We equip clean-room test floors where people still carry small cassettes from station to station.
We need a driverless vehicle with a six-axis collaborative arm on top that fetches, carries and sets down these cassettes by itself.

1. Volume and cost: 60 a year, assembled by our own team, at a build cost under €35,000 each.
2. Cassettes: 104 x 104 mm base, up to 2.5 kg, kept level, lifted by a top flange 100 mm wide and 4 mm thick. Two ride along. The deck bears 100 N, and the vehicle senses whether the deck is empty.
3. Arm: 5 kg at the tool flange, which follows ISO 9409-1-50-4-M6 so that our other tools fit. Pointing down, the flange reaches 800 mm from the arm's first axis at 1,000 mm above the floor.
4. Accuracy: cassettes land within 2 mm, though the vehicle parks only to within 10 mm.
5. Size: without the arm, at most 900 mm long and 650 mm wide. It turns on the spot. Our raised floors allow 200 kg.
6. Travel: 1 m/s, over dips and joints up to 5 mm.
7. Energy: 6 h of work on a charge. Our docks charge 48 V batteries through two rising pins, 36 mm apart across the vehicle and 45 mm behind its front edge. They meet the vehicle 25 mm above the floor.
8. Safety: ISO 3691-4 and ISO 10218. It stops for people on every side, including someone lying down, and has a stop button within reach on both flanks. It must not tip when the arm brakes at full reach.
9. Clean room: ISO class 6, wiped down daily, with no cooling air blown at the cassettes.
10. Signals: anyone around it can see whether it is ready, moving or stopped.
11. Service: any arm joint can be exchanged on site with hand tools.

# The design

**A long arm on a narrow vehicle**

The hard part of this brief is the combination of a 650 mm width, a 200 kg limit and an arm that brakes at full reach. So I size the arm first, then what has to stand under it.

I choose links of 425 and 392 mm, with a 100 mm step at the wrist. At the required point, 800 mm out and 1,000 mm up, the first wrist axis lies 692 mm from the shoulder, out of 817 mm available. The arm therefore stays bent there. Stretched level, it puts the flange's axis 917 mm from the shoulder axis.

With estimated masses of 9.3 kg for the upper arm, 3.7 kg for the forearm, 1.6 kg for the second wrist joint and 1.8 kg for the third with its flange, plus the 5 kg load, the shoulder holds 9.81 x (9.3 x 0.21 + 3.7 x 0.65 + 1.6 x 0.82 + 6.8 x 0.92) = 117 N m. The elbow holds about 47 N m. The base axis is vertical and only accelerates.

For the vehicle I compare three layouts. Four mecanum wheels need four drives, which the price doesn't allow. A single steered wheel leaves a triangular stance, weakest over its two slanting sides. I take two driven wheels at mid-length, 460 mm apart, with four castors at 410 x 570 mm. It turns on the spot with two motors.

Six wheels on an uneven floor need springs. Each drive hangs on a swing arm with its pivot 200 mm from the axle and 2.3° of swing, which gives 200 x sin 2.3° = 8 mm each way. The spring pushes with about 237 N at 305 mm from the pivot, so the tyre gets 237 x 305 / 200, or about 360 N. The motor's brake gives 0.6 x 20 / 0.075 = 160 N at the tyre, which a urethane tyre holds at a friction of 0.5. Two of them stop 180 kg at 1.8 m/s².

Those springs cost stability. The castors keep only 180 x 9.81 - 720, or about 1,050 N. With the castors swivelled inward, one side lifts at 1,050 x 0.185, or about 190 N m. I estimate 280 N m for a brake stop at full reach. Jacks would solve it with four more actuators, and ballast is ruled out by the floor. Instead, an electric clamp locks each swing arm's tail before the arm reaches out. It holds 1,200 N at 338 mm from the pivot, which is 2,030 N at the wheel and more than the loaded vehicle weighs. Locked, I estimate that the vehicle bears 320 N m.

The chassis is laser-cut S235 sheet, 4 to 6 mm thick, welded. Aluminium would cost more and take away low weight that steadies the vehicle. Eight pillars on its lid carry the cabinet. They are faced and tapped after welding, because weld distortion would otherwise tilt the arm. Above them stands a frame of 40 x 4 mm square tube. The arm's foot sits on a 20 mm aluminium plate across two tube beams, so no arm load passes through the covers.

**Six joints from two**

A bought arm of this class would take more than half of the €35,000 by my reckoning, and its joints would go back to their maker for repair. I build the arm from two sizes of one joint, three of each, which makes 180 of each size a year.

Each joint is a cartridge with a frameless motor, a 101:1 strain wave reducer with a crossed roller output bearing, a spring-applied brake and encoders on motor and output. The large motor gives 2 N m, so at 70% efficiency the output has 2 x 101 x 0.7 = 141 N m against the 117 needed. I rate the joint at 140 N m lasting and 200 N m peak. Its brake holds 2 x 101 = 202 N m.

The small joint is rated at 14 N m. Its worst case is wrist 1 with the fingers pointing outward, which puts the cassette 285 mm from the axis. With a gripper of about 1.6 kg that gives 9.81 x (2.5 x 0.285 + 1.6 x 0.13 + 1.8 x 0.10) = 10.8 N m.

Housings are sand-cast A356 with cored rooms. Milling them from solid would turn most of the block into chips, and die-casting tools don't pay at this volume. The links are 6061 tubes, 86 and 76 mm across with 3 mm walls at the ends. At 200 N m the upper tube sees 200,000 / 15,700 = 13 MPa, so stiffness matters there and strength doesn't.

Joints and links meet in collars with eight radial screws and three dowels. At 200 N m each 6 mm dowel carries 200 / (3 x 0.048) = 1,390 N, or 49 MPa in shear. The dowels are unevenly spaced, so a link goes on one way only. A silicone band covers the screws. Power and bus run through the hollow shafts, 18 and 9 mm clear, and end in keyed couplings at the open collar.

The tool's own leads run in an outside hose, so that a tool change doesn't open the arm. The hose limits the last wrist axis to between -105° and +145° while it is fitted.

**Holding the cassette**

Suction needs air and drops its load when the air fails. I use a worm-geared motor with one pinion and two opposed racks. The pad faces open from 74 to 138 mm, and the lips below them then stand 16 mm clear of the 100 mm flange on each side. Each lip reaches 3 mm under the flange, and the worm keeps the grip without power. Grip is 0.8 / 0.0072 / 2, or about 55 N a jaw. A camera in the tool box looks down to correct the parking error.

On the deck, acetal blocks hold each cassette on all four sides. They are set for 105 mm, because at 104 mm the base would have no play and could jam. That leaves (105 - 104) / 2 = 0.5 mm a side. Their 30° lead-in, 5 mm high, catches another 5 x tan 30° = 2.9 mm. The blocks' inside corners are rounded by 1.6 mm, which a sharp-cornered base would clear by only 1.6 - (1.6 - 0.5) x 1.414 = 0.04 mm. The full play therefore needs a base whose corners are rounded by at least 1.6 mm.

**Skin, air and eyes**

Injection moulds never pay at 60 a year. Curved covers are 3 mm ABS, thermoformed with draft. Flat ones are painted aluminium sheet, and the small corner pieces with inside lugs are printed in resin. The long side panels get 5 mm holes for M4 screws, because they grow more than the metal under them.

Air enters through slots in the rear panel, and two fans in the cabinet floor send it out below the cassettes. The cabinet's electrics stand on both faces of one upright sheet, behind a door on each side.

Five laser scanners look out through an open slot under the cabinet. Their planes start at 219 mm and dip by 6°, so that they meet a person lying down. Two share the front, because the service port shades each of them. An acrylic band all round the cabinet shows the state.

The 48 V, 40 Ah battery slides in from the front, low down, into a plug-in dock. The charging contacts sit where the dock's pins rise.

**Building and repairing it**

Chassis, drives and battery go first, then skirt, cabinet floor, electrical panel and frame, then deck and covers. The arm goes on from foot to flange, each joint tested beforehand. To exchange a joint, the fitter rolls back the bands, undoes the screws, draws the dowels by their threads and parts the couplings.

**Against the brief**

The model still lacks the larger battery or lower draw called for under point 7, and the changes called for under point 8: the higher stop buttons, the bumper, the charging contacts moved forward with their deeper notch, and the wider stance.

1. Cost: not costed, so parts and hours must be priced against the €35,000 before release. Own joints in two sizes, steel sheet and thermoformed covers serve it.
2. Cassettes: weight met by calculation, 10.8 of 14 N m at the wrist. Whether they hang level on the lips while the arm moves is to be tested. The 8 mm deck plate sees 3 MPa at 100 N. Two light beams show whether the deck is empty, but both cross both places, so they can't tell which one is full.
3. Arm: met by calculation. Even with the flange tilted outward, the shoulder keeps about 20 N m for hose and motion, and the reach and flange standard are met.
4. 2 mm set-down: to be tested, and with it the cassette's seating between the blocks, which leave its base 0.5 mm a side if its corners are rounded by at least 1.6 mm. The brief doesn't give that radius, so it is to be measured on a cassette first.
5. Size: met as drawn, 810 mm long over the hose loop and 586 mm wide over the stop buttons. Mass is about 180 kg, an estimate. The bumper and wider stance under point 8 add to all three and leave less than 200 - 180 - 5 = 15 kg to spare with two cassettes aboard, so the vehicle is to be weighed with them.
6. Travel: speed met, 920°/s on a 75 mm radius is 1.2 m/s. The drive wheels have 8 mm of travel, but the small castors are unsprung, so crossing 5 mm joints is to be tested.
7. Energy: 1,920 Wh x 0.85 / 270 W = 6.0 h, with no margin, and the 270 W mean is to be tested. The battery loses capacity with age, so it must grow or the mean draw must fall. The contacts match the dock until the bumper under point 8 is added.
8. Safety: each flank has a stop button, but only 574 mm above the floor, and the front panel's is at 420 mm. ISO 13850 asks for at least 600 mm, so all three must move up. Detection is missed close in: the scan passes below 200 mm only about 100 mm outside the skirt, and further out at the cut corners, and there is no bumper. Before release, a pressure-sensitive bumper round the skirt must stop the vehicle there from a slow start, yet open at the battery's hatch and leave the charging socket free. The charging contacts must move forward with the front edge, which takes a deeper notch in that hatch. Tipping is missed too: 320 against 280 N m are two estimates only 14% apart, which is too close for release. Drive wheels and castors must both stand further out, within the 650 mm that the bumper shares. How far, and how chassis and skirt widen with them, has to be worked out. Tipping, the bumper's stop and conformity with both standards are then to be tested.
9. Clean room: air path met, since the air leaves downward at 263 mm and the cassettes stand at 899 mm. Particle class to be tested. Daily wiping isn't shown: alcohol can craze the acrylic light band, so I have to ask which agent is used and try it on the covers.
10. Signals: met. The light band runs round every side, cyan when ready and red when stopped. It flashes amber while the vehicle drives and also while the arm moves, since an arm at work on a standing vehicle would otherwise show as ready.
11. Joint exchange: provided for, to be tested. The last joint also needs its cap off.

design.py (build123d, millimetres) builds the pieces and their assembly, and ends with product, the parts list, where each made piece names the folder of its shop programs. Its other words: bodies: what moves as one, the first standing still; joins: how the copies of a body hold; joints: a tree, each at 0 in the pose drawn; stops: copies that meet at the end of a range; couples: gears, screws, belts and cables; rolls: how it runs on the floor; springs: their two ends; cables: drawn only; order: each copy with the way it comes from, and how far; show: about six seconds of the product at work; along: threaded on before the wire is fixed; carries: the load of its use; yearly: how many are made in a year; spec: the ratings, loads, sizes and flows of such a product; drives: what moves each axis; tools: tool points with their payload; tolerances: datums, sizes and fits that matter, by piece. Part 1 of 5:

FILE: design.py
"""Mobile manipulator: a differential-drive vehicle, a control cabinet with a carrier deck, and a six-axis 5 kg arm with a cassette gripper."""

import math
from collections import defaultdict, namedtuple
from functools import cache, partial
from types import SimpleNamespace

from build123d import *


# ---------------------------------------------------------------- Arm
ARM_Y, ARM_Z = 105, 870
FOOT_RISE, UPPER_ARM, FOREARM = 162.5, 425, 392
SHOULDER_OFFSET, FOREARM_OFFSET, WRIST_OFFSET, WRIST_STEP, FLANGE_DROP = 138, 7, 133, 100, 100
FOOT_R, FOOT_BOLT_R, FOOT_PAD, FOOT_CONE, FOOT_NOTCH = 75.5, 66, 10, 68, 32  # four M8 on a 132 circle
UPPER_TUBE_R, FORE_TUBE_R, TUBE_WALL = 43, 38, 3
UPPER_TUBE_START, UPPER_STRAP = 97, 113
UPPER_PIN, FORE_PINS, PIN_ANGLES = 135, (121, 78), (65, 115)  # two screws clock each bonded tube end
FORE_TUBE_START, FORE_TUBE_END, FORE_STRAPS = 82, 66, (99, 103)
ELBOW_BRANCH_R, ELBOW_CONE, ELBOW_SPIGOT = 53, 60, 128
FLANGE_R, FLANGE_BOLT_R, FLANGE_PILOT_R, FLANGE_PIN = 31.5, 25, 15.75, 6  # ISO 9409-1-50-4-M6
FLANGE_BODY_R, FLANGE_RIM, TOOL_SOCKET_Z, SPOT_FACE = 37.5, 9, -70, 1
RATIO = 101
SLIP, PILOT, BOND, TIGHT = 0.02, 0.04, 0.04, 0.01  # on the radius: a turned slip fit, a spigot in a milled seat, a bonded seat, a press fit
RELIEF = 0.3  # a spigot seats on its end, and its shoulder stays this far off

# A joint's z runs from its output to its cap, and its x along the side branch. Inner sizes
LARGE = SimpleNamespace(
    name="Large", r=60, wall=4.5, branch=58, nose=64, band=12, radial=5.75, band_r=58.5, collar=56.5, pilot=48, m=4, radial_length=16, pin=(6, 14), pin_turn=0,
    seam=41, seam_tilt=21, cap_top=65, cap_tilt=9, cap_r=57, cap_round=6, cap_m=3, cap_bolt_r=51, cap_boss=5,
    gear_r=55, gear_bolt_r=51, gear_bolts=12, gear_length=35, shoulder=-33, ring_end=-18, can_flange=6, gear_back=-58, gear_face=-62,
    out_r=43, out_bolt_r=38.5, out_bolts=(16, 11.25), out_length=16, wave_tight=0.015, teeth_r=32, recess=4, wave=(-57, -47), hub_r=24, seal=(20, 4), inner_seal=17.5,
    can_r=45, stator_r=38, gap_r=23.5, stator=(-29, 2), shaft_r=15, rotor_seat=17, shaft_bore=11, bearing=(21, 7), front=-30.5,
    tube_r=10, tube_wall=1, tail=(13.5, 4), brake_r=36, brake_bolt_r=32, brake_m=3, encoder_r=19, rated=140, peak=200, spring=(0.4, 3, 45), phase=1.8)
SMALL = SimpleNamespace(
    name="Small", r=38, wall=4, branch=37, nose=46, band=9, radial=4.6, band_r=37.2, collar=35.5, pilot=30, m=3, radial_length=12, pin=(4, 10), pin_turn=11.25,
    seam=28, seam_tilt=22, cap_top=62, cap_tilt=2, cap_r=37.5, cap_round=5, cap_m=2.5, cap_bolt_r=33.5, cap_boss=4,
    gear_r=35, gear_bolt_r=32, gear_bolts=8, gear_length=25, shoulder=-22, ring_end=-10, can_flange=4, gear_back=-41, gear_face=-44,
    out_r=25, out_bolt_r=22, out_bolts=(8, 0), out_length=12, wave_tight=0.012, teeth_r=18, recess=2, wave=(-41, -34), hub_r=14.5, seal=(10.5, 3), inner_seal=9.5,
    can_r=28, stator_r=22, gap_r=13.5, stator=(-19, 4), shaft_r=7.5, rotor_seat=9, shaft_bore=5.5, bearing=(12, 5), front=-20.5,
    tube_r=5, tube_wall=0.5, tail=(7.5, 4), brake_r=21, brake_bolt_r=17.5, brake_m=2.5, encoder_r=13, rated=14, peak=28, spring=(0.2, 2.5, 25), phase=1.4)
CAN_END, CUP_FOOT, BRAKE_Z, SHAFT_END = 8, 12.5, (14, 27), 31
CUP_FLOOR, CUP_TOP, RING_TOP, TUBE_END, BOARD_Z, MOTOR_LEAD_Z, LEAD_HOLE = 32, 37, 40.5, 43.5, 46, -1, 5  # the output encoder's hub turns clear of the parts under the board
LEAD_CHANNEL, MOTOR_SOCKET, BUSH_ANGLE, HEAD_ANGLE, HEAD_PEG = 6.75, (5.3, 14), 288, 320, 1.5  # half the channel's width; the socket's depth and length
REGISTER, WAVE_SPRING, CLOCK_PIN, COLLAR_PINS = 1.5, 1.5, (3, 8), (0, 135, 225)  # the pins are unevenly spaced, so that a link goes on one way only
DOWEL_BED = 0.4  # a collar's holes are this much wider than their dowels, which takes up the scatter of two drill jigs
BOARD_R, BOARD_BORE, BOARD_FLAT, BOARD_BOLT_R, BOARD_T = 33, 16, 28, 25, 1.6
BOARD_PLUGS = {"brake": (18.7, -19.2), "encoder 1": (9.4, -18.1), "encoder 2": (8.5, -23.5), "tool": (-17.9, -19.8)}
PIGTAILS, PIGTAIL_Y = {"tube": -1, "branch": 1}, 1.4  # the side of the board into which each is soldered
POWER_PADS, SIGNAL_PADS = (18, 7.2, 3), (22.3, 3, 0.85)  # distance from the board's middle, pitch and hole
COUPLING, COUPLING_Z, TUBE_MOUTH = (16, 8, 20), 17, 3  # its sizes; its height where it stands beside a cartridge; its distance from a central tube's end
MOTOR_PADS, WIRE_HOLE = [(11 * k - 13.6, 18.5) for k in range(3)], 1.75
CAP_ANGLES, CUP_ANGLES, BOARD_ANGLES, CAP_WALL, CAP_SEAT, BLEND = (60, 180, 300), (90, 210, 320), (30, 150, 270), 2, 5, 3
HOSE_D, HOLDER_R, BALL_W, BALL_SEAM, STRAP_W, UPPER_HOSE, FORE_HOSE, TOOL_HOSE = 34.5, 25, 32, 0.8, 24, 92, 86, 122

# ---------------------------------------------------------------- Tool, from the middle of the flange's face
ADAPTER_T, ADAPTER_BEND, ADAPTER_TOP, ADAPTER_ROUND, TOOL_HOLDER_Z = 3, 53, 34, 10, 20
BOX_X, BOX_Y, BOX_SEAM, BOX_BOTTOM, BOX_WALL, BOX_ROOF = (-83, 97), 40, -33, -60, 3, 5
CAMERA_X, CAMERA_STEP, CAMERA_BOTTOM, GLAND_X = 60, 22, -67, (-30, 54)
BOX_BOLTS = [(x, y) for x in (-12, 91) for y in (6 - BOX_Y, BOX_Y - 6)]
GRIP_PLATE, GRIP_FOOT, RACK_X, KEY_X, GRIP_TRAVEL = (-60, -54), (-38, 8), (-75, -70), (-76, -70), 32  # the jaws stand shut, and each opens by this much
RAIL_Z, RAIL_LENGTH, CARRIAGE_Y, CARRIAGE_L, CARRIAGE_BOLT = 13.5, 72, 16, 40, 8  # MGN9H guides
MODULE, PINION_TEETH, PINION_BORE, KEY_W, KEY_SEAT, KEY_TOP = 0.8, 18, 6, 2, 1.8, 4  # key DIN 6885 2 x 2
PITCH_R = MODULE * PINION_TEETH / 2
JAW_ARM, JAW_TIP, JAW_LEG, RACK_Y = (9, 17), 6, (6, 18), (-4, 35.5)
RACK_GAPS = (-1, 14)  # first and last gap, counted from the pinion
FINGER_Y, FINGER_T, FINGER_BOLTS, PAD_X, PAD_Z = 47, 8, (-104, -96), -185, -93
PAD_MID = PAD_X - 0.5
PAD, PAD_BOLTS, PAD_LIP, FACING = (16, 8, 6), (-4, 4), (5, 1.5), 2  # half length, half width and height; the lip's reach and height; the rubber

# ---------------------------------------------------------------- Vehicle
SKIRT_X, SKIRT_Y, SKIRT_CORNER, SKIRT_ROUND, SKIRT_Z, SKIRT_BEVEL, SKIRT_SEAM = 266, 390, 594, 55, (25, 205), 10, 294
SHELL, SKIRT_BEND = 3, 4  # wall of the formed covers, and their inside radius
GAP = 1  # between covers
SLACK_HOLE = 5  # round M4 in long plastic pieces, which grow more than the metal under them
FORM_DRAFT = 1.2  # of the upright walls of flares and skirt ends
HATCH_X, HATCH_TOP, HATCH_ROUND, NOTCH = 145, 178, 25, (65, 50, 38)
HATCH_BOLTS = [(x, z) for x in (-127, 127) for z in (52, 125)]
SKIRT_BOLTS = [(x, 34) for x in (-155, 155)]
SIDE_Y, SIDE_TOP, BULGE_Y, BULGE_TOP, BULGE, BULGE_R = 292, 170, 215, 153, 5, 780
SIDE_BOLTS = [(s * y, z) for s in (-1, 1) for y, z in ((282, 38), (282, 130), (146, 35))] + [(0, 162)]
RAIL_BOLT = (282, 184)
FLOOR_Z, WEB_X, LID_Z, LID_X, LID_Y, LID_CORNER = (27, 32), (144, 150), (198, 202), 250, 360, 545
FRAME_T, CASTOR_PLATE_T = 4, 6  # a screw's diameter of thread
CHASSIS_Y, FRAME_X, FRAME_TOP, ARCH = SKIRT_Y - SHELL - FRAME_T, SKIRT_X - SHELL - FRAME_T, 192, (134, 235, 44, 153)
WHEEL_R, WHEEL_X, HUB_R, AXLE_FACE, HUB_BOLT_R = 75, (210, 250), 60, 205, 15.75  # the gearbox's flange is ISO 9409-1-31.5
PIVOT_Y, SPRING_Y, SPRING_Z, STOP_Z, SWING_X, SWING = -200, 105, 95, 62, (175, 200), 2.3  # the long arm keeps braking from jacking the wheel
GEARBOX_BOLT_R, STUB_BOLT_R, SEAT_BOLT_R = 39.5, 22, 18
TAIL_Y, CLAMP_X, CLAMP_Y, CLAMP_Z, CLAMP_PLAY = 152, 225, (124, 194), (48, 98), 1  # a swing arm's tail, and the clamp whose open jaws it runs between
CLAMP_BOLTS = [(y, z) for y in (165, 185) for z in (57, 89)]
CASTOR_AT, CASTOR_H, CASTOR_R, CASTOR_TRAIL, CASTOR_BOLT, OUTRIGGER_Y = (205, 285), 85, 31.5, 20, 28, 270
POST_AT, SHOE_BOLTS = (200, 245), ((-20, -45), (-45, -20))  # the cabinet frame's posts, and from there the two pillars under each
PILLARS = [(sx * (POST_AT[0] + x), sy * (POST_AT[1] + y)) for sx in (-1, 1) for sy in (-1, 1) for x, y in SHOE_BOLTS]
PILLAR_D, PILLAR_SPIGOT = 22, 14
BATTERY_X, BATTERY_Y, BATTERY_Z, RUNNER_X, RUNNER_BOLTS = 115, (-358, -50), (42, 174), 85, (-370, -70)
GUIDE_X, GUIDE_T, GUIDE_PLAY, GUIDE_BOLTS = 127, 20, 0.5, (-310, -80)
CONTACT, CONTACT_BOLTS, LUG_Y, CONTACT_ROOF = (11, 14, 5), (6.5, 8), -7, BATTERY_Z[0] - 1  # half sizes and thickness
CONTACT_Y, CONTACT_X, WHEEL_DRIVE_Y, NAVIGATOR_Y = -345, 18, 140, 285
BAND_X, BAND_Y, BAND_CORNER, BAND_W, BASE_T, PORT_X, PORT_Z = 245, (-375, 282), 562, 20, 2, 30, (246, 220)
BAND_FOOT, BAND_RIBS, RIB_T, RIB_GAP = 221, 3, 6, 8  # the ribs hang under the cabinet, and leave an open slot all round for the scanners
RIB_BOLTS = [(s * x, y) for s in (-1, 1) for x, y in ((60, -362), (232, -240), (232, -30), (232, 220), (100, 269))]
BAND_BOLTS = [(s * x, y) for s in (-1, 1) for x, y in ((85, -350), (222, -150), (222, 0), (222, 150))]
# Place and heading. Two scanners watch the front, since the service port shades each; one watches the rear, and one each flank, which it sees outside the pillars
SCANNERS, SCANNER_WELL = [(-182, -308, 0), (182, -308, 0), (0, 315, 180), (180, 310, 90), (-180, 310, 270)], 50
SCAN_Z, SCAN_TILT, SCANNER_NOSE = 219, 6, 14  # each plane dips out through the slot on its own side, and passes under 200 some 100 outside the skirt, so that it meets a lying person
SOUNDER_AT, SOUNDER_H = (80, 320), 26  # it sounds out of the band's open rear
POCKET_X, POCKET_Z, SOCKET_Z = (-241, -199), 98, 67

# ---------------------------------------------------------------- Cabinet
DECK_FLOOR, LIGHT_Z, LIGHT_W = (263, 269), (269, 284), 22
RIM_X, RIM_Y, RIM_CORNER, RIM_ROUND, RIM_TOP, COVE_FOOT, COVE_TOP, COVE_R = 258, 388, 574, 40, 298, (374, 314), 330, 40
WALL_X, WALL_Y, WALL_CORNER, WALL_ROUND = 254, 303, 537, 12
FLARE_SEAM, LOW_SEAM, HIGH_SEAM, CAP_SEAM, BROW_X = 207, 409, 741, 165, 205
TOP_Z, TOP_T, TOP_X, TOP_Y, TOP_NOTCH, BROW, EAVES, EAR_TOP = 872, 2, 228, 291, 230, (336, 825), 831, 890
PANEL_X, PANEL_Z, PANEL_ROUND, PLATEAU_Y = 228, (364, 824), 45, 323
FASCIA_X, FASCIA_Z, FASCIA_ROUND, FASCIA_T = 181, (382, 800), 30, 2
SCREEN, SCREEN_Z, CONSOLE, CONSOLE_Z = (126, 94), 663, (72, 65), 465  # half sizes and heights
DOOR_Y, DOOR_SPLIT, DOOR_Z, DOOR_ROUND = 251, -46, (320, 828), 30
DOOR_MID, DOOR_NICKS = sum(DOOR_Z) / 2, (-198, -167, 167, 198)
STOP_Y, KNOB_Y, KEY_Y, RECESS_Y, RECESS_H, RECESS_DEPTH, BUTTON_HOLE = -202, 1, -106, -166, 63, 16, 22.3
ARM_RELEASE_AT = (-60, 590)  # on the rear panel
HINGE_AT, HINGE_Z, LUG_Z, CAP_LUG_Z = (247, 271), 90, 135, (765, 800)
TUBE, TUBE_T, SHOE_T, BAR = 40, 4, 8, (30, 4)
ARM_PLATE, ARM_BEAMS, ARM_BOLT_X, BOSS_D = (125, 20), (40, 200), 100, 16
STUD_X, END_BAR_Z, SIDE_BAR_Z, SIDE_STUD_Y, DOOR_STOP_Y, STANDOFF = 170, (410, 772), (390, 758), (-205, -70), -20, 60
RIM_BOLTS = [(s * x, y) for s in (-1, 1) for x, y in ((55, 380), (155, 380), (250, 250))]  # outside the ribbed band, where a key reaches them
SILL_BOLTS, SILL_BOLT_X = (-150, 0, 150), 250
FANS, FAN_BOLT, CABLE_HOLE = [(95, -110), (95, 110)], 41.25, (30, 40)
BACKPLATE_X, BACKPLATE_Y, BACKPLATE_FLANGE, DIN_Z = -40, (-200, 220), 30, (520, 700)
HOSE_PORT, REAR_RAIL = (156, 150), (166, 268, 286, 12)
CARRIER_X, CARRIER_Y, CARRIER_Z, CARRIER_ROUND = 186, (-308, -62), (888, 896), 22
SPACER_X, SPACER_Y, STATIONS = 155, (-245, -85), (-94, 62)
SENSOR_X, SENSOR_Y, SENSOR_Z, SENSOR_SEAM, SENSOR_PITCH, SENSOR_BOLT = (204, 228), -159, (893, 917), 901, 38, (210, 13)

# ---------------------------------------------------------------- Holes and plain features
PITCH = {1.6: 0.35, 2.5: 0.45, 3: 0.5, 4: 0.7, 5: 0.8, 6: 1, 8: 1.25, 10: 1.5}
CLEARANCE = {1.6: 1.8, 2.5: 2.9, 3: 3.4, 4: 4.5, 5: 5.5, 6: 6.6, 8: 9, 10: 11}
COUNTERBORE = {1.6: 3.3, 2.5: 5, 3: 6.5, 4: 8, 5: 10, 6: 11, 8: 15}
TAP_DRILL = {1.6: 1.25, 2.5: 2.05, 3: 2.5, 4: 3.3, 5: 4.2, 6: 5, 8: 6.8, 10: 8.5}
UP, DOWN, RIGHT, LEFT, BACK, FRONT = (0, 0, 1), (0, 0, -1), (1, 0, 0), (-1, 0, 0), (0, 1, 0), (0, -1, 0)
CUT = Mode.SUBTRACT
Drilling = namedtuple("Drilling", "at along d depth blind tap tap_depth sink bore seat ream pitch", defaults=(False, 0, 0, 0, 0, 0, False, 0))


def clear(m, at, along, depth, sink=None, bore=0):
    """A screw's clearance hole; sink: how far a countersunk head lies under the face; bore: the depth of a counterbore."""
    return Drilling(at, along, CLEARANCE[m], depth, sink=0 if sink is None else round(2.24 * m + 2 * sink, 2), bore=COUNTERBORE[m] if bore else 0, seat=bore or sink or 0)


def tapped(m, at, along, depth, blind=False):
    return Drilling(at, along, TAP_DRILL[m], depth + (3 * PITCH[m] if blind else 0), blind, m, depth)


def reamed(d, at, along, depth, blind=False):
    return Drilling(at, along, d, depth, blind, ream=True)


def plain(d, at, along, depth, blind=False):
    return Drilling(at, along, d, depth, blind)


def polar(r, angle, z):
    return (r * math.cos(math.radians(angle)), r * math.sin(math.radians(angle)), z)


def ring(count, first=0):
    return [first + k * 360 / count for k in range(count)]


def slope(angle):
    return math.tan(math.radians(angle))


def corners(x, y):
    return [(-x, -y), (x, -y), (x, y), (-x, y)]


def outline(points, plane=Plane.XY):
    """A sketch through corners (u, v) or (u, v, radius)."""
    spots = [Vector(*p[:2]) for p in points]
    runs = []
    for k, p in enumerate(points):
        here, r = spots[k], p[2] if len(p) > 2 else 0
        back, on = (spots[k - 1] - here).normalized(), (spots[(k + 1) % len(spots)] - here).normalized()
        half = math.radians(back.get_angle(on)) / 2
        runs.append([here + back * (r / math.tan(half)), here + (back + on).normalized() * (r / math.sin(half) - r), here + on * (r / math.tan(half))] if r else [here])
    with BuildSketch(plane) as sketch:
        with BuildLine():
            for run, following in zip(runs, runs[1:] + runs[:1]):
                if len(run) == 3:
                    ThreePointArc(*run)
                if (following[0] - run[-1]).length > 1e-6:
                    Line(run[-1], following[0])
        make_face()
    return sketch.sketch


def oblong(u0, u1, v0, v1, r=0):
    return [(u0, v0, r), (u1, v0, r), (u1, v1, r), (u0, v1, r)]


def across(axis, at):
    """The sketch plane square to an axis: (y, z) across X, (x, z) across Y, (x, y) across Z."""
    return {"X": Plane.YZ.offset(at), "Y": Plane.XZ.offset(-at), "Z": Plane.XY.offset(at)}[axis]


def prism(points, start, end, axis="Z", mode=Mode.ADD):
    extrude(outline(points, across(axis, start)), amount=end - start, dir={"X": RIGHT, "Y": BACK, "Z": UP}[axis], mode=mode)


def block(x0, x1, y0, y1, z0, z1, r=0, mode=Mode.ADD):
    prism(oblong(x0, x1, y0, y1, r), z0, z1, mode=mode)


def rod(d, at, start, end, axis="Z", mode=Mode.ADD):
    with BuildSketch(across(axis, start)) as disc:
        with Locations(at):
            Circle(d / 2)
    extrude(disc.sketch, amount=end - start, dir={"X": RIGHT, "Y": BACK, "Z": UP}[axis], mode=mode)


def turned(profile, axis="Z", mode=Mode.ADD):
    """Revolves a half section of (radius, length[, corner radius]) about X or Z."""
    if axis == "X":
        revolve(outline([(p[1], p[0], *p[2:]) for p in profile]), Axis.X, mode=mode)
    else:
        revolve(outline(profile, Plane.XZ), Axis.Z, mode=mode)


def broken(profile, size=0.4):
    """A half section with a lead-in chamfer on each square outside corner."""
    area = sum(a[0] * b[1] - b[0] * a[1] for a, b in zip(profile, profile[1:] + profile[:1]))
    result = []
    for k, p in enumerate(profile):
        back, on = Vector(*profile[k - 1]) - Vector(*p), Vector(*profile[(k + 1) % len(profile)]) - Vector(*p)
        c = min(size, round(0.4 * min(back.length, on.length), 1))
        if p[0] > 0 and abs(back.dot(on)) < 1e-6 and on.cross(back).Z * area > 0:
            result += [(round(p[0] + c * way.X, 3), round(p[1] + c * way.Y, 3)) for way in (back.normalized(), on.normalized())]
        else:
            result.append(p)
    return result


def sleeve(r0, r1, z0, z1, size=0.4):
    return broken([(r0, z0), (r1, z0), (r1, z1), (r0, z1)], size)


def shifted(path, by):
    """An open line moved to its left."""
    ways = [(Vector(*b[:2]) - Vector(*a[:2])).normalized() for a, b in zip(path, path[1:])]
    lefts = [Vector(-w.Y, w.X) for w in ways]
    moves = [(a + b) / (1 + a.dot(b)) for a, b in zip(lefts[:1] + lefts, lefts + lefts[-1:])]
    return [(p[0] + by * m.X, p[1] + by * m.Y) for p, m in zip(path, moves)]


def bent(path, t, r):
    """The section of a sheet whose outside follows a line that only turns left."""
    inner = shifted(path, t)
    return [path[0], *((*p, r + t) for p in path[1:-1]), path[-1], inner[-1], *((*p, r) for p in inner[-2:0:-1]), inner[0]]


@cache
def hole_shape(d, depth, blind, tap, tap_depth, sink, bore, seat):
    r, lead = (tap or d) / 2, -0.5
    mouth = [(sink / 2, lead), (sink / 2, 0), (r, sink / 2 - r)] if sink else [(bore / 2, lead), (bore / 2, seat), (r, seat)] if bore else [(r, lead)]
    floor = [(r, tap_depth), (d / 2, tap_depth), (d / 2, depth)] if tap and blind else [(r, depth)]
    with BuildPart() as part:
        turned([(0, lead), *mouth, *floor, (0, depth + (d / 2 / slope(59) if blind else 0))])
    return part.part


def drill(holes):
    add([hole_shape(*h[2:-2]).moved(Plane(h.at, z_dir=h.along).location) for h in holes], mode=CUT)


def lathe_piece(profile, holes=()):
    with BuildPart() as part:
        turned(profile)
        if holes:
            drill(holes)
    return part.part


# ---------------------------------------------------------------- Standard parts
HEADS = {1.6: (3, 1.5), 2.5: (4.5, 2), 3: (5.5, 2.5), 4: (7, 3), 5: (8.5, 4), 6: (10, 5), 8: (13, 6), 10: (16, 8)}  # ISO 4762: head and key
NUTS = {4: (7, 3.2)}  # ISO 4032: flats and height
CLINCH = {3: (4.2, 6.3, 1.5), 4: (5.4, 7.9, 2)}  # self-clinching nuts: hole, body and height


def hexagon(flats, start, end, mode=Mode.ADD):
    prism([polar(flats / math.sqrt(3), a, 0)[:2] for a in ring(6)], start, end, mode=mode)


def shank(m, length):
    return [(0, -length), (0.38 * m, -length), (m / 2, 0.12 * m - length)]


def make_cap_screw(m, length):
    head, key = HEADS[m]
    with BuildPart() as part:
        turned([*shank(m, length), (m / 2, 0), (head / 2, 0), (head / 2, 0.9 * m), (head / 2 - 0.1 * m, m), (0, m)])
        hexagon(key, 0.45 * m, m, CUT)
    return part.part


def make_countersunk_screw(m, length):
    with BuildPart() as part:
        turned([*shank(m, length), (m / 2, -0.62 * m), (1.12 * m, 0), (0, 0)])
        hexagon(0.63 * m, -0.44 * m, 0, CUT)
    return part.part


def make_button_screw(m, length):
    with BuildPart() as part:
        turned([*shank(m, length), (m / 2, 0), (0.95 * m, 0), (0.95 * m, 0.1 * m), (0.8 * m, 0.33 * m), (0.4 * m, 0.55 * m), (0, 0.55 * m)])
        hexagon(0.6 * m, 0.22 * m, m, CUT)
    return part.part


def make_nut(m):
    with BuildPart() as part:
        hexagon(NUTS[m][0], 0, NUTS[m][1])
        rod(m, (0, 0), 0, NUTS[m][1], mode=CUT)
    return part.part


def make_clinch_nut(m):
    hole, body, height = CLINCH[m]
    return lathe_piece([(m / 2, -0.9), (hole / 2, -0.9), (hole / 2, 0), (body / 2, 0), (body / 2, height), (m / 2, height)])


def make_dowel(d, length):
    return lathe_piece(broken([(0, 0), (d / 2, 0), (d / 2, length), (0, length)], d / 10))


def make_stud(m, length):
    return lathe_piece([(0, 0), (m / 2, 0), (m / 2, length - 0.12 * m), (0.38 * m, length), (0, length)])


def make_standoff(length):
    """Hexagon spacer, tapped M4 at both ends."""
    with BuildPart() as part:
        hexagon(8, 0, length)
        drill(standoff_holes(length))
    return part.part


def standoff_holes(length):
    return [tapped(4, (0, 0, 0), UP, 11, True), tapped(4, (0, 0, length), DOWN, 11, True)]


def make_panel_nut():
    with BuildPart() as part:
        hexagon(27, 0, 4)
        rod(22, (0, 0), 0, 4, mode=CUT)
    return part.part


# ---------------------------------------------------------------- Joint housings and caps
def socket_floor(j):
    """From a housing's axis to the floor of the socket in its branch."""
    return j.nose - (2 if j is LARGE else 1)


def collar_length(j):
    return j.band - 0.5


def radial_holes(j, z):
    """Countersunk holes round a collar."""
    return [clear(j.m, polar(j.collar, a, z), polar(-1, a, 0), j.collar - j.pilot + 0.3, sink=0.2) for a in ring(8, 22.5)]


def collar_pin_holes(j, z):
    return [plain(j.pin[0] + DOWEL_BED, polar(j.collar, a + j.pin_turn, z), polar(-1, a + j.pin_turn, 0), j.collar - j.pilot + 0.3) for a in COLLAR_PINS]


def collar_holes(j, z):
    return radial_holes(j, z) + collar_pin_holes(j, z)


def spigot_holes(j, z, depth=None, turn=0):
    """The threads in the spigot that a collar is screwed to, and the seats of the dowels that carry its torque and moment."""
    (d, length), first = j.pin, turn + j.pin_turn
    return ([tapped(j.m, polar(j.pilot, a, z), polar(-1, a, 0), depth or 2.6 * j.m, not depth) for a in ring(8, 22.5)]
            + [reamed(d - 2 * TIGHT, polar(j.pilot, a + first, z), polar(-1, a + first, 0), depth or length + 1.5 - j.collar + j.pilot, not depth) for a in COLLAR_PINS])


def make_collar_dowel(j):
    d, length = j.pin
    return lathe_piece(broken([(0, 0), (d / 2, 0), (d / 2, length), (0, length)], d / 10), [plain(d / 2, (0, 0, length), DOWN, d, True)])


def seam_plane(j, lift=0):
    return Plane((0, 0, j.seam + lift), x_dir=(1, 0, slope(j.seam_tilt)), z_dir=(-slope(j.seam_tilt), 0, 1))


def cap_bolts(j):
    return [polar(j.cap_bolt_r, a, j.seam + polar(j.cap_bolt_r, a, 0)[0] * slope(j.seam_tilt)) for a in CAP_ANGLES]


def housing_skin(j, nose, branch, top):
    """The barrel with its blended side branch."""
    with BuildPart() as part:
        rod(2 * j.r, (0, 0), -nose, top)
        rod(2 * j.branch, (0, 0), 0, branch, "X")
        fillet([e for e in part.edges() if e.geom_type == GeomType.BSPLINE], BLEND)
    return part.part


def housing_room(j, stock=0):
    """The cored room; stock is left on the faces that are machined."""
    inner, floor, ring_r = j.r - j.wall, socket_floor(j), j.can_r + 0.5
    wide, neck, ramp = j.branch - j.wall - 1, j.pilot - 4, j.ring_end + inner - ring_r
    with BuildPart() as passage:
        turned([(0, 0), (wide, 0), (wide, floor - 4 - wide + neck), (neck, floor - 4), (neck, floor + 30), (0, floor + 30)], "X")
        rod(2 * j.r, (0, 0), -j.r, ramp - 1, mode=CUT)
    with BuildPart() as part:
        turned([(0, -j.nose - 10), (j.gear_r - stock, -j.nose - 10), (j.gear_r - stock, j.shoulder - stock), (ring_r - stock, j.shoulder - stock), (ring_r - stock, j.ring_end - stock), (inner, ramp), (inner, 2 * j.seam + 10), (0, 2 * j.seam + 10)])
        add(passage.part)
        rod(2 * (j.pilot - stock), (0, 0), floor + stock, floor + 30, "X")
        for a, (x, y, z) in zip(CAP_ANGLES, cap_bolts(j)):
            with BuildSketch(Plane.XY.offset(z - 13).rotated((0, 0, a))) as boss:
                with Locations((j.cap_bolt_r + j.cap_boss, 0)):
                    SlotCenterToCenter(2 * j.cap_boss, 2 * j.cap_boss)
            extrude(boss.sketch, amount=30, mode=CUT)
    return part.part


def gear_threads(j):
    return [tapped(j.m, polar(j.gear_bolt_r, a, j.shoulder), UP, j.gear_back + j.gear_length - j.shoulder + 1.5, True) for a in ring(j.gear_bolts, 180 / j.gear_bolts)]


def clock_hole(j):
    """Takes the cartridge's pin, which turns its lead channel toward the branch."""
    return [reamed(CLOCK_PIN[0] + 0.03, (-j.gear_bolt_r, 0, j.shoulder), UP, CLOCK_PIN[1] / 2 + 1.5, True)]


def cap_threads(j):
    return [tapped(j.cap_m, (x, y, z + 1), DOWN, 9, True)._replace(bore=4, seat=2) for x, y, z in cap_bolts(j)]


def branch_holes(j):
    x = socket_floor(j) + j.radial
    return [h._replace(at=(x, *h.at[:2]), along=(0, *h.along[:2])) for h in collar_holes(j, 0)]


def make_housing(j):
    floor = socket_floor(j)
    end = floor + collar_length(j)
    with BuildPart() as part:
        add(housing_skin(j, j.nose, end, 2 * j.seam))
        split(bisect_by=seam_plane(j), keep=Keep.BOTTOM)
        add(housing_room(j), mode=CUT)
        turned([(j.collar, floor), (j.r + 10, floor), (j.r + 10, end), (j.collar, end)], "X", CUT)
        turned([(0, end - 0.4), (j.pilot, end - 0.4), (j.pilot + 0.4, end), (0, end)], "X", CUT)
        turned([(0, -j.nose), (j.gear_r + 0.4, -j.nose), (j.gear_r, 0.4 - j.nose), (0, 0.4 - j.nose)], mode=CUT)
        drill(gear_threads(j) + clock_hole(j) + cap_threads(j) + branch_holes(j))
    return part.part


def cap_body(j, inset, below):
    top = Plane((0, 0, j.cap_top - inset), x_dir=(1, 0, slope(j.cap_tilt)), z_dir=(-slope(j.cap_tilt), 0, 1))
    rim = j.r + 0.3 - inset
    with BuildPart() as part:
        for plane, r, tilt in ((seam_plane(j, -below), rim, j.seam_tilt), (top, j.cap_r - inset, j.cap_tilt)):
            with BuildSketch(plane):
                Ellipse(r / math.cos(math.radians(tilt)), r)
        loft(ruled=True)
        fillet(part.faces().filter_by(GeomType.PLANE).sort_by(Axis.Z)[-1].edges(), j.cap_round - inset)
    return part.part


def cap_holes(j):
    return [clear(j.cap_m, (x, y, z + 60), DOWN, 64, bore=60 - CAP_SEAT) for x, y, z in cap_bolts(j)]


def make_cap(j):
    with BuildPart() as room:
        add(cap_body(j, CAP_WALL, 0.5))
        for x, y, z in cap_bolts(j):
            rod(2 * j.cap_boss, (x, y), z - 10, 100, mode=CUT)
    with BuildPart() as part:
        add(cap_body(j, 0, 0))
        with BuildSketch(seam_plane(j)):
            Ellipse((j.r + 1) / math.cos(math.radians(j.seam_tilt)), j.r + 1)
        extrude(amount=2, dir=UP)
        add(room.part, mode=CUT)
        drill(cap_holes(j))
    return part.part


def make_seal_band(j):
    """Drawn unstretched: its bore is 2% under the collar that it covers."""
    return lathe_piece(sleeve(round(0.979 * j.collar, 1), j.band_r, 0, collar_length(j)))


# ---------------------------------------------------------------- Joint cartridge
def gear_holes(j, z, depth):
    return [clear(j.m, polar(j.gear_bolt_r, a, z), UP, depth) for a in ring(j.gear_bolts, 180 / j.gear_bolts)]


def spring_floor(j):
    return j.front - j.bearing[1] - WAVE_SPRING


def seal_z(j):
    return spring_floor(j) - 2 - j.seal[1]


def register_r(j):
    return j.out_r + 1


def motor_can_profile(j):
    """Its spigot centres the motor in the flexspline's register. The front bearing slides in it on a wave spring, which only takes up the balls' play."""
    flange, seat, lip, spigot, bore = j.shoulder - j.can_flange, spring_floor(j), j.seal[0] - 1, register_r(j) - SLIP / 2, j.bearing[0] + SLIP / 2
    return broken([(j.seal[0], seal_z(j)), (j.hub_r, seal_z(j)), (j.hub_r, flange - REGISTER), (spigot, flange - REGISTER), (spigot, flange), (j.gear_r - PILOT, flange), (j.gear_r - PILOT, j.shoulder), (j.can_r, j.shoulder), (j.can_r, CAN_END),
                   (j.stator_r + SLIP, CAN_END), (j.stator_r + SLIP, j.stator[0]), (j.stator_r - 2, j.stator[0]), (j.stator_r - 2, j.front), (bore, j.front), (bore, seat), (lip, seat), (lip, seat - 2), (j.seal[0], seat - 2)])


def channel_outline():
    return oblong(-LEAD_CHANNEL, LEAD_CHANNEL, MOTOR_LEAD_Z - 4, BOARD_Z, 4.2)


def channel_floor(j):
    return j.stator_r - 1.5


def channelled(j, profile, holes):
    """A turned piece with the channel in which the motor's leads lie inside the cartridge's outline."""
    with BuildPart() as part:
        turned(profile)
        prism(channel_outline(), channel_floor(j), j.can_r + 1, "X", CUT)
        drill(holes)
    return part.part


def can_bolts(j, z):
    return [polar((j.can_r + j.stator_r) / 2, a, z) for a in CUP_ANGLES]


def motor_can_holes(j):
    pin = reamed(CLOCK_PIN[0] - 2 * TIGHT, (-j.gear_bolt_r, 0, j.shoulder - j.can_flange), UP, j.can_flange)
    return gear_holes(j, j.shoulder - j.can_flange, j.can_flange) + [tapped(3, p, DOWN, 7.5, True) for p in can_bolts(j, CAN_END)] + [pin]


def make_motor_can(j):
    return channelled(j, motor_can_profile(j), motor_can_holes(j))


def inner_seal_top(j):
    return j.gear_face + 1.5


def shaft_nose(j):
    return inner_seal_top(j) - j.seal[1] + 0.5


def rear_seat(j):
    return BRAKE_Z[0] - j.bearing[1]


def ground_seats(j, stock=0):
    """Radius, start and end: for the inner seal, for the wave generator, for seal and front bearing, and for the rear bearing."""
    bearing = j.shaft_r + TIGHT / 2 + stock
    return [(j.shaft_r - 1 + stock, shaft_nose(j), j.wave[0]), (j.shaft_r - 0.5 + j.wave_tight + stock, *j.wave), (bearing, j.wave[1], j.front), (bearing, rear_seat(j), BRAKE_Z[0] - RELIEF)]


def rotor_shaft_profile(j, stock=0):
    s, rear, seats = j.shaft_r, rear_seat(j), ground_seats(j, stock)
    steps = [*seats[:3], (j.rotor_seat - 0.3, j.front, j.stator[0]), (j.rotor_seat + 1.5, j.stator[0], j.stator[0] + 2), (j.rotor_seat - SLIP, j.stator[0] + 2, rear),
             seats[3], (s - 0.5 - SLIP, BRAKE_Z[0] - RELIEF, SHAFT_END - 3), (s - 1 - SLIP, SHAFT_END - 3, SHAFT_END)]
    return broken([(j.shaft_bore, shaft_nose(j)), *(p for r, a, b in steps for p in ((r, a), (r, b))), (j.shaft_bore, SHAFT_END)], 0.3)


def make_rotor_shaft(j):
    return lathe_piece(rotor_shaft_profile(j))


def bearing_plate_profile(j):
    """The rear bearing locates the rotor both ways: its outer ring is shut in between this plate's lip and the brake's back."""
    low, spigot, seat, bore, lip = j.stator[1] + 2, j.stator_r - SLIP, rear_seat(j), j.bearing[0] + SLIP / 2, j.bearing[0] - 1.5
    return broken([(lip, low), (spigot, low), (spigot, CAN_END), (j.can_r, CAN_END), (j.can_r, CUP_FOOT), (spigot, CUP_FOOT), (spigot, BRAKE_Z[0]), (bore, BRAKE_Z[0]), (bore, seat), (lip, seat)])


def make_wave_spring(j):
    """Drawn as fitted."""
    r, t, low = j.bearing[0] - 0.2, j.spring[0], spring_floor(j)
    high = low + WAVE_SPRING
    wave = [(round(r * (k / 2.2 + s * 0.04), 2), low if k % 2 else high - t) for k in range(-3, 4) for s in (-1, 1)]
    with BuildPart() as part:
        prism(wave + [(x, z + t) for x, z in wave[::-1]], -r, r, "Y")
        turned([(r - 2, low), (r, low), (r, high), (r - 2, high)], mode=Mode.INTERSECT)
    return part.part


def bearing_plate_holes(j):
    thick = BRAKE_Z[0] - min(z for _, z in bearing_plate_profile(j))
    return [clear(3, p, DOWN, CUP_FOOT - CAN_END) for p in can_bolts(j, CUP_FOOT)] + [tapped(j.brake_m, polar(j.brake_bolt_r, a, BRAKE_Z[0]), DOWN, thick) for a in CAP_ANGLES]


def make_bearing_plate(j):
    return channelled(j, bearing_plate_profile(j), bearing_plate_holes(j))


def rear_cup_profile(j):
    seat = CUP_TOP - j.tail[1]
    return broken([(j.stator_r, CUP_FOOT), (j.can_r, CUP_FOOT), (j.can_r, CUP_TOP), (j.tail[0] - TIGHT / 2, CUP_TOP), (j.tail[0] - TIGHT / 2, seat), (j.tail[0] - 1, seat), (j.tail[0] - 1, CUP_FLOOR), (j.stator_r, CUP_FLOOR)])


def cup_bolt_holes(j):
    return [clear(3, p, DOWN, CUP_TOP - CUP_FOOT) for p in can_bolts(j, CUP_TOP)]


def head_r(j):
    return j.encoder_r + 3.5


def rear_cup_holes(j):
    posts = [tapped(3, polar(BOARD_BOLT_R, a, CUP_TOP), DOWN, 6 if j is SMALL else CUP_TOP - CUP_FLOOR, j is SMALL) for a in BOARD_ANGLES]
    pegs = [(Rot(0, 0, HEAD_ANGLE) * Pos(head_r(j), y, CUP_TOP)).position for y in (-3, 3)]
    return cup_bolt_holes(j) + posts + [plain(d, tuple(p), DOWN, CUP_TOP - CUP_FLOOR) for d, p in ((LEAD_HOLE, polar(head_r(j), BUSH_ANGLE, CUP_TOP)), *((HEAD_PEG, p) for p in pegs))]


def make_rear_cup(j):
    return channelled(j, rear_cup_profile(j), rear_cup_holes(j))


def output_flange_profile(j):
    face, back, pilot = -j.nose - j.band, -j.nose - 1, inner_seal_top(j)
    floor = pilot - j.seal[1] - 0.5
    return broken([(j.teeth_r - 1, face), (j.pilot - PILOT, face), (j.pilot - PILOT, back), (j.out_r, back), (j.out_r, j.gear_face), (j.teeth_r - SLIP, j.gear_face), (j.teeth_r - SLIP, pilot),
                   (j.inner_seal, pilot), (j.inner_seal, floor), (j.tube_r + SLIP, floor), (j.tube_r + SLIP, face + j.recess), (j.teeth_r - 1, face + j.recess)])


def output_bolt_holes(j):
    face = -j.nose - j.band
    return [clear(j.m, polar(j.out_bolt_r, a, face), UP, j.gear_face - face, bore=j.m + 0.5) for a in ring(*j.out_bolts)]


def output_flange_holes(j):
    return output_bolt_holes(j) + spigot_holes(j, -j.nose - j.band + j.radial)


def make_output_flange(j):
    return lathe_piece(output_flange_profile(j), output_flange_holes(j))


def central_tube_span(j):
    return -j.nose - j.band + j.recess, TUBE_END


def make_central_tube(j):
    return lathe_piece(sleeve(j.tube_r - j.tube_wall, j.tube_r + TIGHT / 2, *central_tube_span(j), 0.2))


def circular_spline_holes(j):
    return [tapped(j.m, polar(j.out_bolt_r, a, j.gear_face), UP, 2 * j.m, True) for a in ring(*j.out_bolts)]


def make_circular_spline(j):
    return lathe_piece(sleeve(j.teeth_r, j.out_r, j.gear_face, j.shoulder - j.can_flange - 4), circular_spline_holes(j))


def make_crossed_roller_ring(j):
    top = j.shoulder - j.can_flange - 3
    return lathe_piece(sleeve(j.out_r + 0.2, j.gear_r - SLIP, j.gear_back, top), gear_holes(j, j.gear_back, top - j.gear_back))


def make_flexspline(j):
    top, r, rim, register = j.shoulder - j.can_flange, j.teeth_r - 0.2, j.gear_r - SLIP, register_r(j)
    hat = [(r - 0.6, j.wave[0]), (r, j.wave[0]), (r, top - 2.7), (register, top - 2.7), (register, top - 3), (rim, top - 3), (rim, top), (register, top), (register, top - 2), (r - 0.6, top - 2)]
    return lathe_piece(hat, gear_holes(j, top - 3, 3))


def make_wave_generator(j):
    return lathe_piece(sleeve(j.shaft_r - 0.5, j.teeth_r - 0.9, *j.wave, 0.3))


def seal_profile(shaft_r, bore_r, width, open_face, way):
    """Drawn unloaded: its lip is 0.4 under the shaft, its rim 0.2 over the bore. Its open face looks toward the grease."""
    lip, r = shaft_r - 0.2, bore_r + 0.1
    section = [(lip, 0), (shaft_r + 1, 0), (shaft_r + 1, width - 1), (r - 1, width - 1), (r - 1, 0), (r, 0), (r, width - 0.4), (r - 0.4, width), (shaft_r + 0.8, width), (lip, 1)]
    return [(u, open_face + way * v) for u, v in section]


def make_shaft_seal(j):
    return lathe_piece(seal_profile(j.shaft_r, *j.seal, seal_z(j), 1))


def make_inner_seal(j):
    """Keeps the grease out of the hollow shaft, and so from the brake."""
    return lathe_piece(seal_profile(j.shaft_r - 1, j.inner_seal, j.seal[1], inner_seal_top(j), -1))


def make_stator(j):
    (a, b), r = j.stator, j.stator_r
    return lathe_piece(broken([(j.gap_r + 2, a), (r, a), (r, b), (j.gap_r + 2, b), (j.gap_r + 2, b - 2), (j.gap_r, b - 2), (j.gap_r, a + 2), (j.gap_r + 2, a + 2)]))


def make_rotor(j):
    return lathe_piece(sleeve(j.rotor_seat, j.gap_r - 0.5, j.stator[0] + 2, j.stator[1] - 2))


def bearing_ring(bore_r, r, width, outer):
    s, split_r = 0.1 if outer else -0.1, bore_r + 0.34 * (r - bore_r)
    face, crest, low, high = split_r + s, (split_r + r) / 2 + s, 0.3 * width - s / 2, 0.7 * width + s / 2
    seat = [(r - 0.3, width), (r, width - 0.3), (r, 0.3), (r - 0.3, 0)] if outer else [(bore_r + 0.3, width), (bore_r, width - 0.3), (bore_r, 0.3), (bore_r + 0.3, 0)]
    return lathe_piece([(face, 0), (face, low), (crest, low), (crest, high), (face, high), (face, width), *seat])


def make_bearing_inner(j):
    return bearing_ring(j.shaft_r, *j.bearing, False)


def make_bearing_outer(j):
    return bearing_ring(j.shaft_r, *j.bearing, True)


def make_tail_bearing_inner(j):
    return bearing_ring(j.tube_r, *j.tail, False)


def make_tail_bearing_outer(j):
    return bearing_ring(j.tube_r, *j.tail, True)


def brake_holes(j):
    return [clear(j.brake_m, polar(j.brake_bolt_r, a, BRAKE_Z[1]), DOWN, BRAKE_Z[1] - BRAKE_Z[0], bore=2) for a in CAP_ANGLES]


def make_brake(j):
    (a, b), hub, disc = BRAKE_Z, j.shaft_r + 3, j.brake_bolt_r - 3
    return lathe_piece([(hub, a), (j.brake_r, a), (j.brake_r, b), (hub, b), (hub, a + 4.7), (disc, a + 4.7), (disc, a + 2.3), (hub, a + 2.3)], brake_holes(j))


def make_brake_disc(j):
    """The hub's nose holds the rear bearing's inner ring against the shaft's shoulder, and so sets the disc in its gap."""
    a, bore, nose, hub, disc = BRAKE_Z[0], j.shaft_r - 0.5, j.shaft_r + 1.4, j.shaft_r + 2.5, j.brake_bolt_r - 3.5
    return lathe_piece(broken([(bore, a), (nose, a), (nose, a + 1), (hub, a + 1), (hub, a + 2.5), (disc, a + 2.5), (disc, a + 4.5), (hub, a + 4.5), (hub, a + 10), (bore, a + 10)], 0.3))


def make_motor_encoder_ring(j):
    return lathe_piece(sleeve(j.shaft_r - 1, j.encoder_r, SHAFT_END - 3, SHAFT_END, 0.3))


def hub_screw_holes(j):
    """The clamping screw's seat, and its thread beyond the slit."""
    x, z = j.tube_r + 1.8, RING_TOP + 1.7
    return [clear(1.6, (x, 10, z), FRONT, 10, bore=7.5)], [tapped(1.6, (x, -0.4, z), FRONT, 7)]


def make_output_encoder_ring(j):
    """On a slit hub, which a screw draws shut, so that it comes off when the joint is opened."""
    bore, foot, hub, top = j.tube_r + TIGHT / 2, j.tube_r + 0.7, j.tube_r + 3.7, TUBE_END + 0.3
    with BuildPart() as part:
        turned([(bore, CUP_TOP), (foot, CUP_TOP), (foot, CUP_TOP + 1), (j.encoder_r, CUP_TOP + 1), (j.encoder_r, RING_TOP), (hub, RING_TOP), (hub, top), (bore, top)])
        block(0, hub, -0.4, 0.4, CUP_TOP, top, mode=CUT)
        drill(sum(hub_screw_holes(j), []))
    return part.part


def make_encoder_head():
    with BuildPart() as part:
        block(-3, 3, -5, 5, 0, 4, 0.5)
        for y in (-3, 3):
            rod(HEAD_PEG - 2 * SLIP, (0, y), -2, 0)
    return part.part


def make_motor_socket():
    """Its mouth has one cut corner as a key."""
    (depth, length), w = MOTOR_SOCKET, LEAD_CHANNEL - BOND
    with BuildPart() as part:
        block(-depth / 2, depth / 2, -w, w, -length, 0)
        prism([(-2, -6), (2, -6), (2, 4.5), (0.5, 6), (-2, 6)], -6, 0, mode=CUT)
    return part.part


def make_lead_bush(end=5.7):
    return lathe_piece(sleeve(LEAD_HOLE / 2 - 0.8, LEAD_HOLE / 2 + 0.08, 0.3, end, 0.2))


def make_harness_grip():
    """Holds the harness in the board's middle, so that its soldered ends feel no twist; its loose cores twist all along the central tube."""
    neck, lip, top = BOARD_BORE / 2, BOARD_BORE / 2 + 1.5, BOARD_T + 1
    return lathe_piece([(4.4, -1), (lip, -1), (lip, 0), (neck, 0), (neck, BOARD_T), (lip, BOARD_T), (lip, top), (5.4, top), (3.6, 0.8), (3.6, 0)])


def coupling_key(inset):
    """The outline of the plug's nose, with one corner cut."""
    x, y = COUPLING[0] / 2 - inset, COUPLING[1] / 2 - inset
    return [(-x, -y), (x - 2, -y), (x, 2 - y), (x, y), (-x, y)]


def make_harness_socket():
    x, y, z = (size / 2 for size in COUPLING)
    with BuildPart() as part:
        block(-x, x, -y, y, -z, 3, 1)
        block(-1.5, 1.5, y, y + 0.6, 0, 2)
        prism(coupling_key(0.9), -3, 3, mode=CUT)
    return part.part


def make_harness_plug():
    """Its latch hooks behind the socket's barb."""
    x, y, z = (size / 2 for size in COUPLING)
    with BuildPart() as part:
        block(-x, x, -y, y, 3, z, 1)
        prism(coupling_key(1), -2.8, 3)
        prism([(y, 8), (y + 1.5, 8), (y + 1.5, -2), (y + 0.1, -0.6), (y + 0.1, -0.1), (y + 0.7, -0.1), (y + 0.7, 6), (y, 6)], -2, 2, "X")
    return part.part


def make_board_post():
    with BuildPart() as part:
        hexagon(5, 0, BOARD_Z - CUP_TOP)
        rod(3, (0, 0), -4.5, 0)
        rod(3, (0, 0), BOARD_Z - CUP_TOP - 6, BOARD_Z - CUP_TOP, mode=CUT)
    return part.part


def make_thermal_pad():
    """Leads the bridge's heat from the board into the rear cup; 10 thick, and squeezed to the posts' height."""
    with BuildPart() as part:
        block(-14, 14, LARGE.encoder_r + 1.5, BOARD_R - 2, CUP_TOP, BOARD_Z)
    return part.part


def driver_board_holes():
    return [plain(3.2, polar(BOARD_BOLT_R, a, BOARD_T), DOWN, BOARD_T) for a in BOARD_ANGLES]


def pigtail_pads(name):
    """The holes for plus and return, and for the four thin cores."""
    return [[(PIGTAILS[name] * x, PIGTAIL_Y + pitch * (k - (count - 1) / 2)) for k in range(count)] for (x, pitch, _), count in ((POWER_PADS, 2), (SIGNAL_PADS, 4))]


def make_driver_board():
    with BuildPart() as part:
        with BuildSketch():
            Circle(BOARD_R)
            Circle(BOARD_BORE / 2, mode=CUT)
            with Locations([polar(SMALL.cap_bolt_r, a, 0) for a in CAP_ANGLES]):
                Circle(SMALL.cap_boss + 0.6, mode=CUT)
            with Locations((BOARD_FLAT + BOARD_R, 0)):
                Rectangle(2 * BOARD_R, 2 * BOARD_R, mode=CUT)
        extrude(amount=BOARD_T)
        wires = [(WIRE_HOLE, p) for p in MOTOR_PADS] + [(d, p) for name in PIGTAILS for (_, _, d), pads in zip((POWER_PADS, SIGNAL_PADS), pigtail_pads(name)) for p in pads]
        drill(driver_board_holes() + [plain(d, (*p, BOARD_T), DOWN, BOARD_T) for d, p in wires])
    return part.part


# ---------------------------------------------------------------- Links
FOOT_FLOOR = FOOT_RISE - LARGE.nose - LARGE.band

ELBOW_FLOOR = SHOULDER_OFFSET - FOREARM_OFFSET - LARGE.nose - LARGE.band
SPACER_LENGTH = WRIST_OFFSET - FOREARM_OFFSET - SMALL.nose - SMALL.band - socket_floor(SMALL)


def socket_profile(j, floor):
    """Outside and inside of a collar that rises from its floor."""
    return [(j.collar, floor), (j.collar, floor + collar_length(j)), (j.pilot, floor + collar_length(j)), (j.pilot, floor)]


def arm_foot_profile():
    j = LARGE
    return broken([(53, 0), (FOOT_R, 0), (FOOT_R, FOOT_PAD), (j.band_r, FOOT_CONE), (j.band_r, FOOT_FLOOR), *socket_profile(j, FOOT_FLOOR), (44, FOOT_FLOOR), (44, FOOT_FLOOR - 6), (53, FOOT_FLOOR - 15)])


def foot_bolt_holes():
    return [clear(8, polar(FOOT_BOLT_R, a, FOOT_PAD), DOWN, FOOT_PAD) for a in ring(4, 45)]


def arm_foot_holes():
    return foot_bolt_holes() + [reamed(8.03, polar(FOOT_BOLT_R - 2, a, 0), UP, 11, True) for a in (0, 180)] + collar_holes(LARGE, FOOT_FLOOR + LARGE.radial)


FOOT_NOTCH_R = LARGE.band_r + FOOT_NOTCH / 2 + 0.2


def make_arm_foot():
    with BuildPart() as part:
        turned(arm_foot_profile())
        with BuildSketch(Plane.XY.offset(FOOT_PAD)):
            with PolarLocations(FOOT_NOTCH_R, 4, 45):
                Circle(FOOT_NOTCH / 2)
        extrude(amount=FOOT_CONE, mode=CUT)
        drill(arm_foot_holes())
    return part.part


def upper_arm_end_profile():
    j, floor, spigot, end = LARGE, socket_floor(LARGE), UPPER_TUBE_R - TUBE_WALL - BOND, UPPER_PIN + 7
    neck = floor + collar_length(j) + RELIEF
    return broken([(41, floor), (j.pilot - PILOT, floor), (j.pilot - PILOT, neck), (j.band_r, neck), (j.band_r, neck + 7), (UPPER_TUBE_R, UPPER_TUBE_START - 1), (UPPER_TUBE_R, UPPER_TUBE_START), (spigot, UPPER_TUBE_START), (spigot, end), (35, end), (35, UPPER_TUBE_START), (41, neck + 12)])


def tube_threads(r, z, depth):
    return [tapped(3, polar(r - TUBE_WALL, a, z), polar(-1, a, 0), depth) for a in PIN_ANGLES]


def tube_holes(r, z):
    return [clear(3, polar(r, a, z), polar(-1, a, 0), TUBE_WALL + 0.2, sink=0.2) for a in PIN_ANGLES]


def upper_arm_end_holes():
    return spigot_holes(LARGE, socket_floor(LARGE) + LARGE.radial, 7.5, 180) + tube_threads(UPPER_TUBE_R, UPPER_PIN, 5.5)


def make_upper_arm_end():
    return lathe_piece(upper_arm_end_profile(), upper_arm_end_holes())


def link_tube_profile(r, start, end, seat=48):
    """Drawn tube, bored at both ends for the spigots."""
    bore, raw = r - TUBE_WALL, r - TUBE_WALL - 0.5
    return broken([(bore, start), (r, start), (r, end), (bore, end), (bore, end - seat), (raw, end - seat - 1), (raw, start + seat + 1), (bore, start + seat)])


def upper_arm_tube_profile():
    return link_tube_profile(UPPER_TUBE_R, UPPER_TUBE_START, UPPER_ARM - UPPER_TUBE_START)


def upper_arm_tube_holes():
    return tube_holes(UPPER_TUBE_R, UPPER_PIN) + tube_holes(UPPER_TUBE_R, UPPER_ARM - UPPER_PIN)


def make_upper_arm_tube():
    return lathe_piece(upper_arm_tube_profile(), upper_arm_tube_holes())


def elbow_skin(top, branch_profile):
    r = LARGE.branch
    with BuildPart() as part:
        turned([(0, -r), (r, -r, r - 0.001), (r, top), (0, top)])
        turned(branch_profile, "X")
    return part.part


def elbow_room(stock=0):
    j, inner, bore = LARGE, LARGE.branch - LARGE.wall, FORE_TUBE_R - TUBE_WALL - 5
    neck, wide = j.pilot - 4, ELBOW_BRANCH_R - j.wall
    with BuildPart() as part:
        turned([(0, -inner), (inner, -inner, inner - 0.001), (inner, ELBOW_FLOOR - 4 - inner + neck), (neck, ELBOW_FLOOR - 4), (neck, ELBOW_FLOOR + stock), (j.pilot - stock, ELBOW_FLOOR + stock), (j.pilot - stock, ELBOW_FLOOR + 30), (0, ELBOW_FLOOR + 30)])
        turned([(0, 0), (wide, 0), (wide, ELBOW_CONE - 3), (bore, FORE_TUBE_START + 1), (bore, ELBOW_SPIGOT + 20), (0, ELBOW_SPIGOT + 20)], "X")
    return part.part


def elbow_branch(spigot, end, stock=0):
    return [(0, 0), (ELBOW_BRANCH_R, 0), (ELBOW_BRANCH_R, ELBOW_CONE), (FORE_TUBE_R + 1, FORE_TUBE_START - 2), (FORE_TUBE_R + 1, FORE_TUBE_START + stock), (spigot, FORE_TUBE_START + stock), (spigot, end), (0, end)]


def elbow_holes():
    pins = [h._replace(at=(FORE_PINS[0], h.at[0], -h.at[1]), along=(0, h.along[0], -h.along[1])) for h in tube_threads(FORE_TUBE_R, 0, 5.5)]
    return collar_holes(LARGE, ELBOW_FLOOR + LARGE.radial) + pins


def make_elbow():
    j, top = LARGE, ELBOW_FLOOR + collar_length(LARGE)
    with BuildPart() as part:
        add(elbow_skin(top, elbow_branch(FORE_TUBE_R - TUBE_WALL - BOND, ELBOW_SPIGOT)))
        add(elbow_room(), mode=CUT)
        turned([(j.collar, ELBOW_FLOOR), (j.r, ELBOW_FLOOR), (j.r, top), (j.collar, top)], mode=CUT)
        turned([(0, top - 0.4), (j.pilot, top - 0.4), (j.pilot + 0.4, top), (0, top)], mode=CUT)
        drill(elbow_holes())
    return part.part


def forearm_tube_profile():
    return link_tube_profile(FORE_TUBE_R, FORE_TUBE_START, FOREARM - FORE_TUBE_END)


def forearm_tube_holes():
    return tube_holes(FORE_TUBE_R, FORE_PINS[0]) + tube_holes(FORE_TUBE_R, FOREARM - FORE_PINS[1])


def make_forearm_tube():
    return lathe_piece(forearm_tube_profile(), forearm_tube_holes())


def forearm_end_profile():
    j, floor, spigot, end = SMALL, socket_floor(SMALL), FORE_TUBE_R - TUBE_WALL - BOND, FORE_PINS[1] + 22
    neck = floor + collar_length(j) + RELIEF
    return broken([(24, floor), (j.pilot - PILOT, floor), (j.pilot - PILOT, neck), (FORE_TUBE_R, neck), (FORE_TUBE_R, FORE_TUBE_END), (spigot, FORE_TUBE_END), (spigot, end), (30, end), (30, FORE_TUBE_END), (24, FORE_TUBE_END - 6)])


def forearm_end_holes():
    return spigot_holes(SMALL, socket_floor(SMALL) + SMALL.radial, 6.5) + tube_threads(FORE_TUBE_R, FORE_PINS[1], 5.5)


def make_forearm_end():
    return lathe_piece(forearm_end_profile(), forearm_end_holes())


def wrist_spacer_profile():
    j, neck = SMALL, collar_length(SMALL) + RELIEF
    return broken([(24, 0), (j.pilot - PILOT, 0), (j.pilot - PILOT, neck), (j.r, neck), (j.r, SPACER_LENGTH), *socket_profile(j, SPACER_LENGTH), (24, SPACER_LENGTH)])


def wrist_spacer_holes():
    return collar_holes(SMALL, SPACER_LENGTH + SMALL.radial) + spigot_holes(SMALL, SMALL.radial, 6.5)


def make_wrist_spacer():
    return lathe_piece(wrist_spacer_profile(), wrist_spacer_holes())


def tool_flange_profile():
    floor, face = -SMALL.nose - SMALL.band, -FLANGE_DROP
    return broken([(0, face + 6), (FLANGE_PILOT_R, face + 6), (FLANGE_PILOT_R, face), (FLANGE_R, face), (FLANGE_R, face + FLANGE_RIM), (FLANGE_BODY_R, face + FLANGE_RIM), (FLANGE_BODY_R, floor), *socket_profile(SMALL, floor), (28, floor), (28, face + 16), (0, face + 16)])


def tool_socket_hole():
    """M8 x 1, under a spot face."""
    return tapped(8, (-FLANGE_BODY_R, 0, TOOL_SOCKET_Z), RIGHT, 10)._replace(d=7, pitch=1, bore=14, seat=SPOT_FACE)


def tool_flange_holes():
    face = -FLANGE_DROP
    return ([tapped(6, polar(FLANGE_BOLT_R, a, face), UP, 10, True) for a in ring(4, 45)] + [reamed(FLANGE_PIN, polar(FLANGE_BOLT_R, 0, face), UP, 7, True)]
            + collar_holes(SMALL, -SMALL.nose - SMALL.band + SMALL.radial) + [tool_socket_hole()])


def make_tool_flange():
    return lathe_piece(tool_flange_profile(), tool_flange_holes())
